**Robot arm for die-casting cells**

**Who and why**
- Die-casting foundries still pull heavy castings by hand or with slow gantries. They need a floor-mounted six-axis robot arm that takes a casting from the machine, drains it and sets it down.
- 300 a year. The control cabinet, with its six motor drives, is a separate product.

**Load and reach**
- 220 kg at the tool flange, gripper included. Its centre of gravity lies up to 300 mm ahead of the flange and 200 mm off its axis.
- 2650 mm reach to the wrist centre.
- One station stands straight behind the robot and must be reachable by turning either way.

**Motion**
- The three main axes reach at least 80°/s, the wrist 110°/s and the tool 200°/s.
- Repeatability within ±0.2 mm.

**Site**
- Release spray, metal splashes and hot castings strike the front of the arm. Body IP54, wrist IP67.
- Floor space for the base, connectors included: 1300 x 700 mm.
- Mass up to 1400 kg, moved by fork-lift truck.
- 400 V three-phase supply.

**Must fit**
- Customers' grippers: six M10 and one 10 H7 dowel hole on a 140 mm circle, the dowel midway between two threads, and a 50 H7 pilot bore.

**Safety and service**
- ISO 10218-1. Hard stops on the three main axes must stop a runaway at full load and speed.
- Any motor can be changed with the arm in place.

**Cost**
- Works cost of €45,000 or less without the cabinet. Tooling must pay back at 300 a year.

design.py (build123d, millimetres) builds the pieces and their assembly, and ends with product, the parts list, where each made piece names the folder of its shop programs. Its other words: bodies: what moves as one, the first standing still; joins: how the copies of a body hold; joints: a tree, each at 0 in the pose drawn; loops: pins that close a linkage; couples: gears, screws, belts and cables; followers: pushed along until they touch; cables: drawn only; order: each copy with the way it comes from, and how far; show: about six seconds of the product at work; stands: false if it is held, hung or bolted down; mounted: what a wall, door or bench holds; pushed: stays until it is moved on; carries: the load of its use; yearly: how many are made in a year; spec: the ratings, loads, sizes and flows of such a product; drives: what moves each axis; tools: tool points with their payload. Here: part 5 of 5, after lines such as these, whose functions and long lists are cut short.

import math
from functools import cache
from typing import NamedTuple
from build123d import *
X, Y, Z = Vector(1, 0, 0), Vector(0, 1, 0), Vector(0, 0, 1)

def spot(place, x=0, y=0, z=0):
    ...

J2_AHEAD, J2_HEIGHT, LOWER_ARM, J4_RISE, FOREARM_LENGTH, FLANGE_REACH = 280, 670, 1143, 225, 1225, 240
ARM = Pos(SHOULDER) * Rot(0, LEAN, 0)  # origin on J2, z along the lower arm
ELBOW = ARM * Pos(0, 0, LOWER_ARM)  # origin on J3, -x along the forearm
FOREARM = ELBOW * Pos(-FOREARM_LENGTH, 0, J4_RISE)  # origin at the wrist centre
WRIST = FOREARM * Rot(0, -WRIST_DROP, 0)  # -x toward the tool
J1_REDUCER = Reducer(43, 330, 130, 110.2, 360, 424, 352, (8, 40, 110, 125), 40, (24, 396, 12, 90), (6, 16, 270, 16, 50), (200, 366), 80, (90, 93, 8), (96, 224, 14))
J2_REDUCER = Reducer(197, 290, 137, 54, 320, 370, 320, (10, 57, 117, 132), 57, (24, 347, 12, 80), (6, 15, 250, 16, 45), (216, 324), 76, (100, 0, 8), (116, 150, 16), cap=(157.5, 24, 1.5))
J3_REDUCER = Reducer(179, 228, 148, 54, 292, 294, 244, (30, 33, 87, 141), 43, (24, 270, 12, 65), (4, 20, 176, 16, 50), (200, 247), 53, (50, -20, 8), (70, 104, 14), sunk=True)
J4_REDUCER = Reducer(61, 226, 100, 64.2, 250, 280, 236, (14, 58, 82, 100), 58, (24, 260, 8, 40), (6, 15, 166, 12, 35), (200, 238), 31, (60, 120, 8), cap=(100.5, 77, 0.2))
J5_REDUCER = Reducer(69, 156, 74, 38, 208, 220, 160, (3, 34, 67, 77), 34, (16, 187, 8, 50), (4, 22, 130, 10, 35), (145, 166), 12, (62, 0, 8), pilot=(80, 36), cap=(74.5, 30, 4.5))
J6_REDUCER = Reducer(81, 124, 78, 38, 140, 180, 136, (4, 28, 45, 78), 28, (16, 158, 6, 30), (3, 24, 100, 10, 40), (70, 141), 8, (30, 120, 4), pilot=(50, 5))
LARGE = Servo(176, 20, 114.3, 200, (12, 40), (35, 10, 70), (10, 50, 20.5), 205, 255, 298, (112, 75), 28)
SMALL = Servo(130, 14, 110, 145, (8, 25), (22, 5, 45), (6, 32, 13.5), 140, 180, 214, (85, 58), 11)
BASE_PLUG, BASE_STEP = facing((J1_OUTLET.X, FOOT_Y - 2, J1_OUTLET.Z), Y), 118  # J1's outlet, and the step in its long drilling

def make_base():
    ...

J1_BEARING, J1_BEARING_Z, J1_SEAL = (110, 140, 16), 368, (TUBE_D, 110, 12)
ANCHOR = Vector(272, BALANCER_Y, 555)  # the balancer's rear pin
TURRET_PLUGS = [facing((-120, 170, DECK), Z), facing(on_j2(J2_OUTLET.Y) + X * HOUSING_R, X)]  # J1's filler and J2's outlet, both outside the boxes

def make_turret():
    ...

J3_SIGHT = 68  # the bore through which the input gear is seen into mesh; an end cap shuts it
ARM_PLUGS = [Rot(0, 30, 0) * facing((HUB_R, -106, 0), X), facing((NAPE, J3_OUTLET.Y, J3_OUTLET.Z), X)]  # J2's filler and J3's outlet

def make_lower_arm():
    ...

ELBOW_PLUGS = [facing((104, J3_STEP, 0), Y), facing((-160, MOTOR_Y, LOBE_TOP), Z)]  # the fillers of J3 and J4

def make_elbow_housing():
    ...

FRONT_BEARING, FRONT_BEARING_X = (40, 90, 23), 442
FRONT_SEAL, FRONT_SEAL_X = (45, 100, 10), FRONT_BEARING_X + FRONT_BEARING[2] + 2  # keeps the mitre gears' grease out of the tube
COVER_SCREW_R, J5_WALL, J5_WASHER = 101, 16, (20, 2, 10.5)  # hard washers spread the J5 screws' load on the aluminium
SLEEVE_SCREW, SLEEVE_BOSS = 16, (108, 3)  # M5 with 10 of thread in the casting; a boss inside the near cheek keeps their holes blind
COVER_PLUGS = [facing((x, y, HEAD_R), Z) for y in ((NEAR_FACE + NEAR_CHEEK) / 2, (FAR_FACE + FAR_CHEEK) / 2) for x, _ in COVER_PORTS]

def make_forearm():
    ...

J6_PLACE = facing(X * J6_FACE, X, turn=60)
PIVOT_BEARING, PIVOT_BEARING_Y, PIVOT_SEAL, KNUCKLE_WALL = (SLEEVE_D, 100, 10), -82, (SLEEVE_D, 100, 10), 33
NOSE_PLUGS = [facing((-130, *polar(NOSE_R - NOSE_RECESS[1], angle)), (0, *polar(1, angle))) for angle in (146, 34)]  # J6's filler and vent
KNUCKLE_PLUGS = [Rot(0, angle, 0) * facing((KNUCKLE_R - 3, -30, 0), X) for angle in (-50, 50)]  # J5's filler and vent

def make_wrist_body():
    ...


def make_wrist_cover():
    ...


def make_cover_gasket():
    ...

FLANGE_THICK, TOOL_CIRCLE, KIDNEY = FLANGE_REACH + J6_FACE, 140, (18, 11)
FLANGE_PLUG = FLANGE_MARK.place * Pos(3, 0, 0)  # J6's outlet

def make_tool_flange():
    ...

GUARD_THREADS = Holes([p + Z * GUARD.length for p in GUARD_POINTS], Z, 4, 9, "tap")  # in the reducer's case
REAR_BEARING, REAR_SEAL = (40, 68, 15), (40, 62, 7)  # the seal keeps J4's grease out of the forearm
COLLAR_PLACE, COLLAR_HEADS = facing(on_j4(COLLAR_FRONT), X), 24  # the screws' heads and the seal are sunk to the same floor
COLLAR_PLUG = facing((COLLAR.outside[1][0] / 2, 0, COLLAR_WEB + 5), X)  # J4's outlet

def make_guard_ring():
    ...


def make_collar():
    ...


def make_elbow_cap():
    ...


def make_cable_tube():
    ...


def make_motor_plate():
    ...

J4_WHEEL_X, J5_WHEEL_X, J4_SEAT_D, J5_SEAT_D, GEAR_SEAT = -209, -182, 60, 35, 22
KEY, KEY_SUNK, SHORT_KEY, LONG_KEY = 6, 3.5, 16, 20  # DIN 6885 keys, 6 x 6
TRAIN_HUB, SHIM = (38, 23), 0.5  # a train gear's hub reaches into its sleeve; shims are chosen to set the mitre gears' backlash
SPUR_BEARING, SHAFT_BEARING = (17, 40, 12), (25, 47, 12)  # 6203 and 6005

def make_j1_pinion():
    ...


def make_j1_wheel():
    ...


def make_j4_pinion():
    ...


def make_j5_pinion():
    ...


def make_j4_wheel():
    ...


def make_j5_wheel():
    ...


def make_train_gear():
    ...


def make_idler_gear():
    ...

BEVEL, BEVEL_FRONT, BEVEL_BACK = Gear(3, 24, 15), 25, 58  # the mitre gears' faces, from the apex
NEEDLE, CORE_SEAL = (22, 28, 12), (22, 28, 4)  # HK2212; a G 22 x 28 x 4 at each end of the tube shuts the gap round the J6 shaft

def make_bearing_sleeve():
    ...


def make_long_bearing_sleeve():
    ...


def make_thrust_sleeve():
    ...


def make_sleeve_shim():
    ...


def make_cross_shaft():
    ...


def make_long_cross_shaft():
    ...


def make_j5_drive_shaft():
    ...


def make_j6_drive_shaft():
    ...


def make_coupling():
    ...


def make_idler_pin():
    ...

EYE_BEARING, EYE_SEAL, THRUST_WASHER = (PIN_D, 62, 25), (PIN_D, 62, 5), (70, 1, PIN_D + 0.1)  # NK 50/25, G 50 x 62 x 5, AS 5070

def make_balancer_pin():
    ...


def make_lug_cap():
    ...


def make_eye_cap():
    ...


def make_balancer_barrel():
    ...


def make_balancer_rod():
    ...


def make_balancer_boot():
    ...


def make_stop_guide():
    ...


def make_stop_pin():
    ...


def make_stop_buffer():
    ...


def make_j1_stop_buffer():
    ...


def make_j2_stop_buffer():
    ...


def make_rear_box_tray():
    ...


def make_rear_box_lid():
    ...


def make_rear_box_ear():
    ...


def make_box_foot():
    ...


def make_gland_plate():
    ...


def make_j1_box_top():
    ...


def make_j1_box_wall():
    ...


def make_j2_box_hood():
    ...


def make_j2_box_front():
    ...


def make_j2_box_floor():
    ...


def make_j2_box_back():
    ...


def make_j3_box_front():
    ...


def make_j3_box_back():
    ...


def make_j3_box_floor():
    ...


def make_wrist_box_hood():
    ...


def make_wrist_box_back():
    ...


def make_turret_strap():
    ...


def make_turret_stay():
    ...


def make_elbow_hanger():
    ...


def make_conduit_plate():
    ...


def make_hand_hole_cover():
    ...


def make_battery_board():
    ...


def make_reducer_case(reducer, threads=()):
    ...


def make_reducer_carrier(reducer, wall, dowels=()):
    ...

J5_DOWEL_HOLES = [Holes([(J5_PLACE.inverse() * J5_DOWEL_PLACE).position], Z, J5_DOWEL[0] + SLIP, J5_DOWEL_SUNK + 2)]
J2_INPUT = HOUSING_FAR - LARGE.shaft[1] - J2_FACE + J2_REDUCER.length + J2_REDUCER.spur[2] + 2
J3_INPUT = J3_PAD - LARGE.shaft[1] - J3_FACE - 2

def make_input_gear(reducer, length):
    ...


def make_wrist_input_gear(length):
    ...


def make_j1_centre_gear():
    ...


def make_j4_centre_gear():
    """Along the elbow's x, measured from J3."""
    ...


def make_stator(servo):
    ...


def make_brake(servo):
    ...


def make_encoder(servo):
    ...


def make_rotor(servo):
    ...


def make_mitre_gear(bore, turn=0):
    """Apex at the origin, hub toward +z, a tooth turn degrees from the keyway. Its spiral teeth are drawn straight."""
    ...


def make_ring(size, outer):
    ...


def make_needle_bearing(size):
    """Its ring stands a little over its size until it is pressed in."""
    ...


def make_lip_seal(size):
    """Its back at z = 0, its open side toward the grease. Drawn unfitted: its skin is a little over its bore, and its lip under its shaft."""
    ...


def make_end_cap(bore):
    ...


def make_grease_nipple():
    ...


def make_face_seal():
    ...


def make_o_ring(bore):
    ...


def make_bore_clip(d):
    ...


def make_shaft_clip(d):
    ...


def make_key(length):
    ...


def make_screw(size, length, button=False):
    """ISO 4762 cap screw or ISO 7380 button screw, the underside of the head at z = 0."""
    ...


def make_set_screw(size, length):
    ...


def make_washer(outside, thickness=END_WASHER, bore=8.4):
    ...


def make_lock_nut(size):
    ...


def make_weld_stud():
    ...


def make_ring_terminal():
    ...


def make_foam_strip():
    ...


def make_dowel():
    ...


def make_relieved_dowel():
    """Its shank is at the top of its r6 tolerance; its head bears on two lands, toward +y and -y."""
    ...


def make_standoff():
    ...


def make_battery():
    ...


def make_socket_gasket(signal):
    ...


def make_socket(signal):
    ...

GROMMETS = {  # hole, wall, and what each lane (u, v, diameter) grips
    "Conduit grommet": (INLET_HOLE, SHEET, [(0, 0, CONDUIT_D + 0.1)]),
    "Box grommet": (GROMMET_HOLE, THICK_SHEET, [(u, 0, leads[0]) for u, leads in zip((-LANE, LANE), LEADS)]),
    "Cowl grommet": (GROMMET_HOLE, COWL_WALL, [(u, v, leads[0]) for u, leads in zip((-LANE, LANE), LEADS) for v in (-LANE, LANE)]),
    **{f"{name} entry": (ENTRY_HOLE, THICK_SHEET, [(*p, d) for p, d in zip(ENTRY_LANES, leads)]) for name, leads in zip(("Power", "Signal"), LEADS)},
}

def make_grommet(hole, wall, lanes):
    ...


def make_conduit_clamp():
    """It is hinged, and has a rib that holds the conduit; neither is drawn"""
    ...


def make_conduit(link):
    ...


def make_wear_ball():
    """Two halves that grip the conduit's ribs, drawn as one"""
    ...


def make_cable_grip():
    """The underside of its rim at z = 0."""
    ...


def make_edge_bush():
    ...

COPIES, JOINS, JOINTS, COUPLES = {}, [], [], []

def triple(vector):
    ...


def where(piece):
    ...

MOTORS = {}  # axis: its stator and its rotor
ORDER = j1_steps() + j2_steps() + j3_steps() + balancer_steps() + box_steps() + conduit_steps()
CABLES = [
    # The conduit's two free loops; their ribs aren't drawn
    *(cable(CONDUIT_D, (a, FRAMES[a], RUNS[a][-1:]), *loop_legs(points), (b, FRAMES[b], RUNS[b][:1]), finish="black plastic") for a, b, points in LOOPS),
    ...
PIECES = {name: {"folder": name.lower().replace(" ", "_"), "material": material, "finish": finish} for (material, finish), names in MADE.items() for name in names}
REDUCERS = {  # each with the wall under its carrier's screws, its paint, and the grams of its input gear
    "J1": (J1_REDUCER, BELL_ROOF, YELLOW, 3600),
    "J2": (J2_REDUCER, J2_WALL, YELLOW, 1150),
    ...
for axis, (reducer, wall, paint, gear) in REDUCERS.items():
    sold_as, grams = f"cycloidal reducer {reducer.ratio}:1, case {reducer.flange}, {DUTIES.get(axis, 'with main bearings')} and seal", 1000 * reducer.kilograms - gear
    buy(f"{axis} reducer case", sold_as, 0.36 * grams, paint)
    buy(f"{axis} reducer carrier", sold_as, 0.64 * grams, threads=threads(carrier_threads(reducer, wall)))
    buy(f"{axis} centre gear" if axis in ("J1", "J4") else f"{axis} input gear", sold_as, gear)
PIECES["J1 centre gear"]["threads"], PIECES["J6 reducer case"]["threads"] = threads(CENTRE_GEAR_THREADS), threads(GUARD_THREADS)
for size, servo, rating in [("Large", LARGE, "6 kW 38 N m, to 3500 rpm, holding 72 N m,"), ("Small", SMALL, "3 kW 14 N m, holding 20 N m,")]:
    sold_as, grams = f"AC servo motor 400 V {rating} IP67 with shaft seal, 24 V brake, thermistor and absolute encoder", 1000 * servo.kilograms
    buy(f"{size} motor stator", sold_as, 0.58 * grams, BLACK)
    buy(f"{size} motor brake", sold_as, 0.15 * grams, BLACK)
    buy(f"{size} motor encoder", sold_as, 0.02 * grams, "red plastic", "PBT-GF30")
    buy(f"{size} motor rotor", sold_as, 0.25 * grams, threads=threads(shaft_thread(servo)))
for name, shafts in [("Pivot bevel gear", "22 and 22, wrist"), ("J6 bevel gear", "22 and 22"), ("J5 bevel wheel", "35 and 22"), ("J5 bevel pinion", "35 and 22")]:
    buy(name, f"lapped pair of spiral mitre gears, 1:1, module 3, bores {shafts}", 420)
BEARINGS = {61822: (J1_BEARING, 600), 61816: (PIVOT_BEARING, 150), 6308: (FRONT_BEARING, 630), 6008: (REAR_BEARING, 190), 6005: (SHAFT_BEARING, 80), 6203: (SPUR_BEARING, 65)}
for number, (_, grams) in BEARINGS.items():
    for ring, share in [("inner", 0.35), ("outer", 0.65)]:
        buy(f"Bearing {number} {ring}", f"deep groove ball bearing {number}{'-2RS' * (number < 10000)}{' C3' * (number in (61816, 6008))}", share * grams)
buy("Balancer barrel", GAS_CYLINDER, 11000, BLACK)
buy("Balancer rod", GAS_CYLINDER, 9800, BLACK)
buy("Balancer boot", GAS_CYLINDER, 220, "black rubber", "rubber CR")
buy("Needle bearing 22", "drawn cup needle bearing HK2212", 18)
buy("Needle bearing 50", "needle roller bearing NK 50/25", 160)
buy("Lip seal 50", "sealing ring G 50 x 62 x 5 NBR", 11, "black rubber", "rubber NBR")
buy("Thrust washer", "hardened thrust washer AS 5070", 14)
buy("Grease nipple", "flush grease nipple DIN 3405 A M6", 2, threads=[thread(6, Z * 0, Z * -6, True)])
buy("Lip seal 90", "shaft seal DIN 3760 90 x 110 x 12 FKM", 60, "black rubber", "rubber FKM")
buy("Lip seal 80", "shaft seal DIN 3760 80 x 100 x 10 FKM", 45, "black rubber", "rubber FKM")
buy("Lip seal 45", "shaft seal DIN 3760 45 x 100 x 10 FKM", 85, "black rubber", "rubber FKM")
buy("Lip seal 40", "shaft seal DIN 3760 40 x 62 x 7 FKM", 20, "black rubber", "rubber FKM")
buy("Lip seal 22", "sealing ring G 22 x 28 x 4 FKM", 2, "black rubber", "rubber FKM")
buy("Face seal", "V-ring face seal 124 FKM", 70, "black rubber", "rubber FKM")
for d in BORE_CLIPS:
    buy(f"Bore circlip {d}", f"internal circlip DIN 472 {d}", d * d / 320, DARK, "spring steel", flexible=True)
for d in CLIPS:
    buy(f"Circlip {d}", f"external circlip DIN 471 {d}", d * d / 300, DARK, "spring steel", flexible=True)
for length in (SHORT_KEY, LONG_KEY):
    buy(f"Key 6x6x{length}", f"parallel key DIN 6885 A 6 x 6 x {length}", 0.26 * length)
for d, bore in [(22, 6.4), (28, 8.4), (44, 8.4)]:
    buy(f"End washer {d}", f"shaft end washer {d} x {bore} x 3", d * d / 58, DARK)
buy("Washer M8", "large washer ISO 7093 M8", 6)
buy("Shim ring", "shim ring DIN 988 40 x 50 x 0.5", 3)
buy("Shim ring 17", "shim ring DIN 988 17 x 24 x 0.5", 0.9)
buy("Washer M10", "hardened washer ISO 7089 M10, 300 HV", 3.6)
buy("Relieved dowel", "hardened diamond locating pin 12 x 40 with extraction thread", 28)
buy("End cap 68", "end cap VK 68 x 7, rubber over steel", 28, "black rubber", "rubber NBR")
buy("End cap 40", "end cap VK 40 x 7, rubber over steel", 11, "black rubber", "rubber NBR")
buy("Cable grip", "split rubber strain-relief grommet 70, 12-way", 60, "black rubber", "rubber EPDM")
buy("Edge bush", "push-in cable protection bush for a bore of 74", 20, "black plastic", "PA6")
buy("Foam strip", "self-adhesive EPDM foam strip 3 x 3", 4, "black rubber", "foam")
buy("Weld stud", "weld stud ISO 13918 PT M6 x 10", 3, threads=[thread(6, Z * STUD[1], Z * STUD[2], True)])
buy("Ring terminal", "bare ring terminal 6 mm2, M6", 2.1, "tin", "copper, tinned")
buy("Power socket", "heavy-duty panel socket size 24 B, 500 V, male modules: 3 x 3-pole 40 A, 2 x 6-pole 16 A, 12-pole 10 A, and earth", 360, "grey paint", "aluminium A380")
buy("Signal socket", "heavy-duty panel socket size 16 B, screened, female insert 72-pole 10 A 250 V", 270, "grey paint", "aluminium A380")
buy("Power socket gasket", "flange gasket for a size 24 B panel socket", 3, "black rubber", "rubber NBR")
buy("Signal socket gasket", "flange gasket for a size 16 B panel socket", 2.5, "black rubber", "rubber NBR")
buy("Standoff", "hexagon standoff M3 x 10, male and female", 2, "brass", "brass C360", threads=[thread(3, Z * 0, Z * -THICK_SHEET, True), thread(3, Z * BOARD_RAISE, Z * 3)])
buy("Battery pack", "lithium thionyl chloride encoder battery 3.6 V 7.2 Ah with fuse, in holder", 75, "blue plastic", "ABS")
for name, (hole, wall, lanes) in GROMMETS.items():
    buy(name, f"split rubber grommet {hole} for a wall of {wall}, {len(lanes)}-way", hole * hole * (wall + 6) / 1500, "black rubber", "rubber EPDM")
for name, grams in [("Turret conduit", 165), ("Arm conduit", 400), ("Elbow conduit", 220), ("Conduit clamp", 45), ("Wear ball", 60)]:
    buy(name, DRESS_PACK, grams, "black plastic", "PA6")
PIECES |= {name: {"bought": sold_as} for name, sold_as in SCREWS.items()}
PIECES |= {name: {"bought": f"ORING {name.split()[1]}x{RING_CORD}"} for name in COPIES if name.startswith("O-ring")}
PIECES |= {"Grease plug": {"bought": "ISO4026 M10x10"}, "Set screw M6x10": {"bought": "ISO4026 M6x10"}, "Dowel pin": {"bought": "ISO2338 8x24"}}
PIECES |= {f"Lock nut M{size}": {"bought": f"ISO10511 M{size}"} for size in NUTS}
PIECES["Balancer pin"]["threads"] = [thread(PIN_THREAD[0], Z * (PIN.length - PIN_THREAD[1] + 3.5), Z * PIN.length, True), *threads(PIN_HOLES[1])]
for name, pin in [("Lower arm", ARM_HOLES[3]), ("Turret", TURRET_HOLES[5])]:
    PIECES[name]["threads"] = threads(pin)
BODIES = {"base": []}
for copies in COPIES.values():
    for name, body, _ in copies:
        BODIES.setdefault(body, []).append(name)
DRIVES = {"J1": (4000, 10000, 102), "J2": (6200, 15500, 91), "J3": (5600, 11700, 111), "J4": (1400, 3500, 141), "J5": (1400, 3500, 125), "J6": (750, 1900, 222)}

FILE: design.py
GREASE_WAYS = {  # filler and outlet of each reducer
    "J1": (TURRET_PLUGS[0], BASE_PLUG),
    "J2": (ARM * ARM_PLUGS[0], TURRET_PLUGS[1]),
    "J3": (ELBOW * ELBOW_PLUGS[0], ARM * ARM_PLUGS[1]),
    "J4": (ELBOW * ELBOW_PLUGS[1], ELBOW * COLLAR_PLACE * COLLAR_PLUG),
    "J5": (WRIST * KNUCKLE_PLUGS[0], FOREARM * COVER_PLUGS[2]),
    "J6": (WRIST * NOSE_PLUGS[0], WRIST * J6_PLACE * Pos(0, 0, -FLANGE_THICK) * FLANGE_PLUG),
}
FLOWS = [{"of": "grease", "in": triple(spot(filler, z=-12)), "out": triple(spot(outlet, z=-12))} for filler, outlet in GREASE_WAYS.values()]
SHOW = [
    {"J1": 35, "J2": -65, "J3": 20, "J5": -25},
    {"J2": -80, "J3": 15, "J5": -5, "J6": 90},
    {"J1": -60, "J2": -30, "J3": 5, "J4": 90, "J5": 45, "J6": -90},
    {"J1": -100, "J2": -70, "J3": -10, "J4": 0, "J5": 20, "J6": 270},
    {"J1": 0, "J2": 0, "J3": 0, "J5": 0, "J6": 0},
]


def placed(piece, shape):
    return [place * shape for place in where(piece)]


if __name__ == "__main__":
    assembly = Compound(children=[
        *placed("Base", make_base()),  # Base
        *placed("Turret", make_turret()),  # Turret
        *placed("Lower arm", make_lower_arm()),  # Lower arm
        *placed("Elbow housing", make_elbow_housing()),  # Elbow housing
        *placed("Wrist body", make_wrist_body()),  # Wrist body
        *placed("Forearm", make_forearm()),  # Forearm
        *placed("Wrist cover", make_wrist_cover()),  # Wrist cover
        *placed("Collar", make_collar()),  # Collar
        *placed("Guard ring", make_guard_ring()),  # Guard ring
        *placed("Stop guide", make_stop_guide()),  # Stop guide
        *placed("Elbow cap", make_elbow_cap()),  # Elbow cap
        *placed("Motor plate", make_motor_plate()),  # Motor plate
        *placed("Lug cap", make_lug_cap()),  # Lug cap
        *placed("Eye cap", make_eye_cap()),  # Eye cap
        *placed("Cover gasket", make_cover_gasket()),  # Cover gasket
        *placed("Tool flange", make_tool_flange()),  # Tool flange
        *placed("Stop pin", make_stop_pin()),  # Stop pin
        *placed("Stop buffer", make_stop_buffer()),  # Stop buffer
        *placed("J1 stop buffer", make_j1_stop_buffer()),  # J1 stop buffer
        *placed("J2 stop buffer", make_j2_stop_buffer()),  # J2 stop buffer
        *placed("Cross shaft", make_cross_shaft()),  # Cross shaft
        *placed("Long cross shaft", make_long_cross_shaft()),  # Long cross shaft
        *placed("J5 drive shaft", make_j5_drive_shaft()),  # J5 drive shaft
        *placed("J6 drive shaft", make_j6_drive_shaft()),  # J6 drive shaft
        *placed("Cable tube", make_cable_tube()),  # Cable tube
        *placed("Bearing sleeve", make_bearing_sleeve()),  # Bearing sleeve
        *placed("Long bearing sleeve", make_long_bearing_sleeve()),  # Long bearing sleeve
        *placed("Thrust sleeve", make_thrust_sleeve()),  # Thrust sleeve
        *placed("Coupling", make_coupling()),  # Coupling
        *placed("Idler pin", make_idler_pin()),  # Idler pin

        *placed("J1 pinion", make_j1_pinion()),  # J1 pinion
        *placed("J1 wheel", make_j1_wheel()),  # J1 wheel
        *placed("J4 pinion", make_j4_pinion()),  # J4 pinion
        *placed("J4 wheel", make_j4_wheel()),  # J4 wheel
        *placed("J5 pinion", make_j5_pinion()),  # J5 pinion
        *placed("J5 wheel", make_j5_wheel()),  # J5 wheel
        *placed("Train gear", make_train_gear()),  # Train gear
        *placed("Idler gear", make_idler_gear()),  # Idler gear
        *placed("Balancer pin", make_balancer_pin()),  # Balancer pin
        *placed("Rear box tray", make_rear_box_tray()),  # Rear box tray
        *placed("Rear box lid", make_rear_box_lid()),  # Rear box lid
        *placed("Box foot", make_box_foot()),  # Box foot
        *placed("J1 box wall", make_j1_box_wall()),  # J1 box wall
        *placed("J1 box top", make_j1_box_top()),  # J1 box top
        *placed("J2 box back", make_j2_box_back()),  # J2 box back
        *placed("J2 box hood", make_j2_box_hood()),  # J2 box hood
        *placed("J2 box front", make_j2_box_front()),  # J2 box front
        *placed("J2 box floor", make_j2_box_floor()),  # J2 box floor
        *placed("Gland plate", make_gland_plate()),  # Gland plate
        *placed("J3 box floor", make_j3_box_floor()),  # J3 box floor
        *placed("J3 box back", make_j3_box_back()),  # J3 box back
        *placed("J3 box front", make_j3_box_front()),  # J3 box front
        *placed("Wrist box back", make_wrist_box_back()),  # Wrist box back
        *placed("Wrist box hood", make_wrist_box_hood()),  # Wrist box hood
        *placed("Hand hole cover", make_hand_hole_cover()),  # Hand hole cover
        *placed("Sleeve shim", make_sleeve_shim()),  # Sleeve shim
        *placed("Rear box ear", make_rear_box_ear()),  # Rear box ear
        *placed("Turret strap", make_turret_strap()),  # Turret strap
        *placed("Turret stay", make_turret_stay()),  # Turret stay
        *placed("Conduit plate", make_conduit_plate()),  # Conduit plate
        *placed("Elbow hanger", make_elbow_hanger()),  # Elbow hanger
        *placed("Battery board", make_battery_board()),  # Battery board
        *placed("J1 reducer case", make_reducer_case(J1_REDUCER)),  # J1 reducer case
        *placed("J1 reducer carrier", make_reducer_carrier(*REDUCERS["J1"][:2])),  # J1 reducer carrier
        *placed("J1 centre gear", make_j1_centre_gear()),  # J1 centre gear
        *placed("J2 reducer case", make_reducer_case(J2_REDUCER)),  # J2 reducer case
        *placed("J2 reducer carrier", make_reducer_carrier(*REDUCERS["J2"][:2])),  # J2 reducer carrier
        *placed("J2 input gear", make_input_gear(J2_REDUCER, J2_INPUT)),  # J2 input gear
        *placed("J3 reducer case", make_reducer_case(J3_REDUCER)),  # J3 reducer case
        *placed("J3 reducer carrier", make_reducer_carrier(*REDUCERS["J3"][:2])),  # J3 reducer carrier
        *placed("J3 input gear", make_input_gear(J3_REDUCER, J3_INPUT)),  # J3 input gear
        *placed("J4 reducer case", make_reducer_case(J4_REDUCER)),  # J4 reducer case
        *placed("J4 reducer carrier", make_reducer_carrier(*REDUCERS["J4"][:2])),  # J4 reducer carrier
        *placed("J4 centre gear", make_j4_centre_gear()),  # J4 centre gear
        *placed("J5 reducer case", make_reducer_case(J5_REDUCER)),  # J5 reducer case
        *placed("J5 reducer carrier", make_reducer_carrier(*REDUCERS["J5"][:2], J5_DOWEL_HOLES)),  # J5 reducer carrier
        *placed("J5 input gear", make_wrist_input_gear(BEVEL_BACK - BEVEL_FRONT)),  # J5 input gear
        *placed("J6 reducer case", make_reducer_case(J6_REDUCER, [GUARD_THREADS])),  # J6 reducer case
        *placed("J6 reducer carrier", make_reducer_carrier(*REDUCERS["J6"][:2])),  # J6 reducer carrier
        *placed("J6 input gear", make_wrist_input_gear(TRAIN_HUB[1])),  # J6 input gear
        *placed("Large motor stator", make_stator(LARGE)),  # Large motor stator
        *placed("Large motor brake", make_brake(LARGE)),  # Large motor brake
        *placed("Large motor encoder", make_encoder(LARGE)),  # Large motor encoder
        *placed("Large motor rotor", make_rotor(LARGE)),  # Large motor rotor
        *placed("Small motor stator", make_stator(SMALL)),  # Small motor stator
        *placed("Small motor brake", make_brake(SMALL)),  # Small motor brake
        *placed("Small motor encoder", make_encoder(SMALL)),  # Small motor encoder
        *placed("Small motor rotor", make_rotor(SMALL)),  # Small motor rotor
        *placed("Pivot bevel gear", make_mitre_gear(GEAR_SEAT)),  # Pivot bevel gear
        *placed("J6 bevel gear", make_mitre_gear(GEAR_SEAT)),  # J6 bevel gear
        *placed("J5 bevel wheel", make_mitre_gear(J5_SEAT_D)),  # J5 bevel wheel
        *placed("J5 bevel pinion", make_mitre_gear(GEAR_SEAT, 180 / BEVEL.teeth)),  # J5 bevel pinion
        *placed("Bearing 61822 inner", make_ring(BEARINGS[61822][0], False)),  # Bearing 61822 inner
        *placed("Bearing 61822 outer", make_ring(BEARINGS[61822][0], True)),  # Bearing 61822 outer
        *placed("Bearing 61816 inner", make_ring(BEARINGS[61816][0], False)),  # Bearing 61816 inner
        *placed("Bearing 61816 outer", make_ring(BEARINGS[61816][0], True)),  # Bearing 61816 outer
        *placed("Bearing 6308 inner", make_ring(BEARINGS[6308][0], False)),  # Bearing 6308 inner
        *placed("Bearing 6308 outer", make_ring(BEARINGS[6308][0], True)),  # Bearing 6308 outer
        *placed("Bearing 6008 inner", make_ring(BEARINGS[6008][0], False)),  # Bearing 6008 inner
        *placed("Bearing 6008 outer", make_ring(BEARINGS[6008][0], True)),  # Bearing 6008 outer
        *placed("Bearing 6005 inner", make_ring(BEARINGS[6005][0], False)),  # Bearing 6005 inner
        *placed("Bearing 6005 outer", make_ring(BEARINGS[6005][0], True)),  # Bearing 6005 outer
        *placed("Bearing 6203 inner", make_ring(BEARINGS[6203][0], False)),  # Bearing 6203 inner
        *placed("Bearing 6203 outer", make_ring(BEARINGS[6203][0], True)),  # Bearing 6203 outer
        *placed("Balancer barrel", make_balancer_barrel()),  # Balancer barrel
        *placed("Balancer rod", make_balancer_rod()),  # Balancer rod
        *placed("Balancer boot", make_balancer_boot()),  # Balancer boot
        *placed("Needle bearing 22", make_needle_bearing(NEEDLE)),  # Needle bearing 22
        *placed("Needle bearing 50", make_needle_bearing(EYE_BEARING)),  # Needle bearing 50
        *placed("Lip seal 50", make_lip_seal(EYE_SEAL)),  # Lip seal 50
        *placed("Thrust washer", make_washer(*THRUST_WASHER)),  # Thrust washer
        *placed("Grease nipple", make_grease_nipple()),  # Grease nipple
        *placed("Lip seal 90", make_lip_seal(J1_SEAL)),  # Lip seal 90
        *placed("Lip seal 80", make_lip_seal(PIVOT_SEAL)),  # Lip seal 80
        *placed("Lip seal 45", make_lip_seal(FRONT_SEAL)),  # Lip seal 45
        *placed("Lip seal 40", make_lip_seal(REAR_SEAL)),  # Lip seal 40
        *placed("Lip seal 22", make_lip_seal(CORE_SEAL)),  # Lip seal 22
        *placed("Face seal", make_face_seal()),  # Face seal
        *placed("Bore circlip 40", make_bore_clip(40)),  # Bore circlip 40
        *placed("Bore circlip 47", make_bore_clip(47)),  # Bore circlip 47
        *placed("Circlip 22", make_shaft_clip(22)),  # Circlip 22
        *placed("Circlip 35", make_shaft_clip(35)),  # Circlip 35
        *placed("Circlip 60", make_shaft_clip(60)),  # Circlip 60
        *placed("Key 6x6x16", make_key(SHORT_KEY)),  # Key 6x6x16
        *placed("Key 6x6x20", make_key(LONG_KEY)),  # Key 6x6x20
        *placed("End washer 22", make_washer(22, bore=6.4)),  # End washer 22
        *placed("End washer 28", make_washer(28)),  # End washer 28
        *placed("End washer 44", make_washer(44)),  # End washer 44
        *placed("Washer M8", make_washer(24, 2)),  # Washer M8
        *placed("Washer M10", make_washer(*J5_WASHER)),  # Washer M10
        *placed("Shim ring", make_washer(50, SHIM, FRONT_BEARING[0] + 0.1)),  # Shim ring
        *placed("Shim ring 17", make_washer(24, SHIM, SPUR_BEARING[0] + 0.1)),  # Shim ring 17
        *placed("End cap 68", make_end_cap(J3_SIGHT)),  # End cap 68
        *placed("End cap 40", make_end_cap(SPUR_BEARING[1])),  # End cap 40
        *placed("Foam strip", make_foam_strip()),  # Foam strip
        *placed("Weld stud", make_weld_stud()),  # Weld stud
        *placed("Ring terminal", make_ring_terminal()),  # Ring terminal
        *placed("Power socket", make_socket(False)),  # Power socket
        *placed("Signal socket", make_socket(True)),  # Signal socket
        *placed("Power socket gasket", make_socket_gasket(False)),  # Power socket gasket
        *placed("Signal socket gasket", make_socket_gasket(True)),  # Signal socket gasket
        *placed("Standoff", make_standoff()),  # Standoff
        *placed("Battery pack", make_battery()),  # Battery pack
        *placed("Conduit grommet", make_grommet(*GROMMETS["Conduit grommet"])),  # Conduit grommet
        *placed("Box grommet", make_grommet(*GROMMETS["Box grommet"])),  # Box grommet
        *placed("Cowl grommet", make_grommet(*GROMMETS["Cowl grommet"])),  # Cowl grommet
        *placed("Power entry", make_grommet(*GROMMETS["Power entry"])),  # Power entry
        *placed("Signal entry", make_grommet(*GROMMETS["Signal entry"])),  # Signal entry
        *placed("Cable grip", make_cable_grip()),  # Cable grip
        *placed("Edge bush", make_edge_bush()),  # Edge bush
        *placed("Turret conduit", make_conduit("turret")),  # Turret conduit
        *placed("Arm conduit", make_conduit("lower arm")),  # Arm conduit
        *placed("Elbow conduit", make_conduit("elbow")),  # Elbow conduit
        *placed("Conduit clamp", make_conduit_clamp()),  # Conduit clamp
        *placed("Wear ball", make_wear_ball()),  # Wear ball
        *placed("Screw M8x35", make_screw(8, 35)),  # Screw M8x35
        *placed("Screw M12x90", make_screw(12, 90)),  # Screw M12x90
        *placed("Screw M4x30", make_screw(4, 30)),  # Screw M4x30
        *placed("Screw M16x50", make_screw(16, 50)),  # Screw M16x50
        *placed("Screw M8x20", make_screw(8, 20)),  # Screw M8x20
        *placed("Screw M12x40", make_screw(12, 40)),  # Screw M12x40
        *placed("Screw M12x35", make_screw(12, 35)),  # Screw M12x35
        *placed("Button screw M6x12", make_screw(6, 12, True)),  # Button screw M6x12
        *placed("Screw M12x80", make_screw(12, 80)),  # Screw M12x80
        *placed("Screw M16x45", make_screw(16, 45)),  # Screw M16x45
        *placed("Screw M8x25", make_screw(8, 25)),  # Screw M8x25
        *placed("Screw M5x16", make_screw(5, SLEEVE_SCREW)),  # Screw M5x16
        *placed("Screw M6x30", make_screw(6, 30)),  # Screw M6x30
        *placed("Screw M10x40", make_screw(10, 40)),  # Screw M10x40
        *placed("Screw M8x50", make_screw(8, 50)),  # Screw M8x50
        *placed("Screw M10x35", make_screw(10, 35)),  # Screw M10x35
        *placed("Button screw M8x40", make_screw(8, 40, True)),  # Button screw M8x40
        *placed("Screw M6x25", make_screw(6, 25)),  # Screw M6x25
        *placed("Screw M8x40", make_screw(8, 40)),  # Screw M8x40
        *placed("Screw M12x65", make_screw(12, 65)),  # Screw M12x65
        *placed("Screw M6x12", make_screw(6, 12)),  # Screw M6x12
        *placed("Screw M4x16", make_screw(4, 16)),  # Screw M4x16
        *placed("Screw M3x6", make_screw(3, 6)),  # Screw M3x6
        *placed("Button screw M5x8", make_screw(5, 8, True)),  # Button screw M5x8
        *placed("Button screw M5x10", make_screw(5, 10, True)),  # Button screw M5x10
        *placed("Screw M5x10", make_screw(5, 10)),  # Screw M5x10
        *placed("O-ring 200", make_o_ring(200)),  # O-ring 200
        *placed("O-ring 150", make_o_ring(150)),  # O-ring 150
        *placed("O-ring 366", make_o_ring(366)),  # O-ring 366
        *placed("O-ring 118", make_o_ring(118)),  # O-ring 118
        *placed("O-ring 324", make_o_ring(324)),  # O-ring 324
        *placed("O-ring 75", make_o_ring(75)),  # O-ring 75
        *placed("O-ring 145", make_o_ring(145)),  # O-ring 145
        *placed("O-ring 166", make_o_ring(166)),  # O-ring 166
        *placed("O-ring 70", make_o_ring(70)),  # O-ring 70
        *placed("O-ring 141", make_o_ring(141)),  # O-ring 141
        *placed("O-ring 238", make_o_ring(238)),  # O-ring 238
        *placed("O-ring 114", make_o_ring(114)),  # O-ring 114
        *placed("O-ring 120", make_o_ring(120)),  # O-ring 120
        *placed("O-ring 247", make_o_ring(247)),  # O-ring 247
        *placed("O-ring 216", make_o_ring(216)),  # O-ring 216
        *placed("O-ring 47", make_o_ring(47)),  # O-ring 47
        *placed("O-ring 111", make_o_ring(111)),  # O-ring 111
        *placed("O-ring 79", make_o_ring(79)),  # O-ring 79
        *placed("Grease plug", make_set_screw(10, 10)),  # Grease plug
        *placed("Set screw M6x10", make_set_screw(6, 10)),  # Set screw M6x10
        *placed("Dowel pin", make_dowel()),  # Dowel pin
        *placed("Relieved dowel", make_relieved_dowel()),  # Relieved dowel
        *placed("Lock nut M4", make_lock_nut(4)),  # Lock nut M4
        *placed("Lock nut M6", make_lock_nut(6)),  # Lock nut M6
    ])

product = {
    "name": "Six-axis foundry robot, 220 kg, 2650 mm",
    "yearly": 300,
    "pieces": PIECES,
    "bodies": BODIES,
    "joins": JOINS,
    "joints": JOINTS,
    "couples": COUPLES,
    "followers": [{"joint": "J1 stop", "between": ["Stop pin-1", "Turret-1"], "pushed": True}],
    "loops": [{"between": ["balancer rod", "turret"], "at": triple(ANCHOR), "axis": triple(Y)}],
    "drives": [
        {"joint": axis, "by": MOTORS[axis], "rated": rated, "peak": peak, "speed": speed, "brake": True, **({"with": "J4"} if axis in ("J5", "J6") else {})}
        for axis, (rated, peak, speed) in DRIVES.items()
    ],
    "tools": [{"on": "Tool flange-1", "at": triple(spot(WRIST, -FLANGE_REACH)), "payload_kg": 220}],
    "carries": [{"on": ["Tool flange-1"], "newtons": 2160}],
    # Supply, all from the cabinet through the two sockets in the rear box:
    # - 400 V three-phase from six servo drives, 35 A peak for J1 to J3 and 18 A for J4 to J6; power socket, one lead
    #   a motor. Those of J1 and J2 leave the turret's cowl for their boxes; the rest run through the conduit to the elbow.
    # - 24 V, 1.2 A a brake, from the drives' brake outputs, on two more cores of each power lead.
    # - 5 V, 0.15 A an encoder, with its serial line and the winding's thermistor; signal socket, shielded leads, routed alike.
    # - 3.6 V, under 1 mA, from the battery through the battery board to the signal socket, for the encoders' turn counts.
    # - Earth, from the power socket to the base and on to the lid; a core of each power lead earths its motor and link.
    # The power socket has 9 pins of 40 A for J1 to J3, 9 of its 12 of 16 A for J4 to J6, 12 for the brakes, and earth on its frame.
    # The signal socket uses 50 of its 72 contacts: six for each encoder and thermistor, two for its battery, and the board's pair.
    # The stop buttons on cabinet and pendant cut the drives' torque on two channels and drop the brakes.
    "cables": CABLES,
    "order": ORDER,
    "show": [{"move": move, "seconds": 1.4} for move in SHOW],
    "stands": False,
    "mounted": ["Base-1"],
    "spec": {"grams": 1240000, "volts": 400, "ip": 54, "mates": [["Tool flange-1", f"PCD {TOOL_CIRCLE}"]], "flows": FLOWS},
}
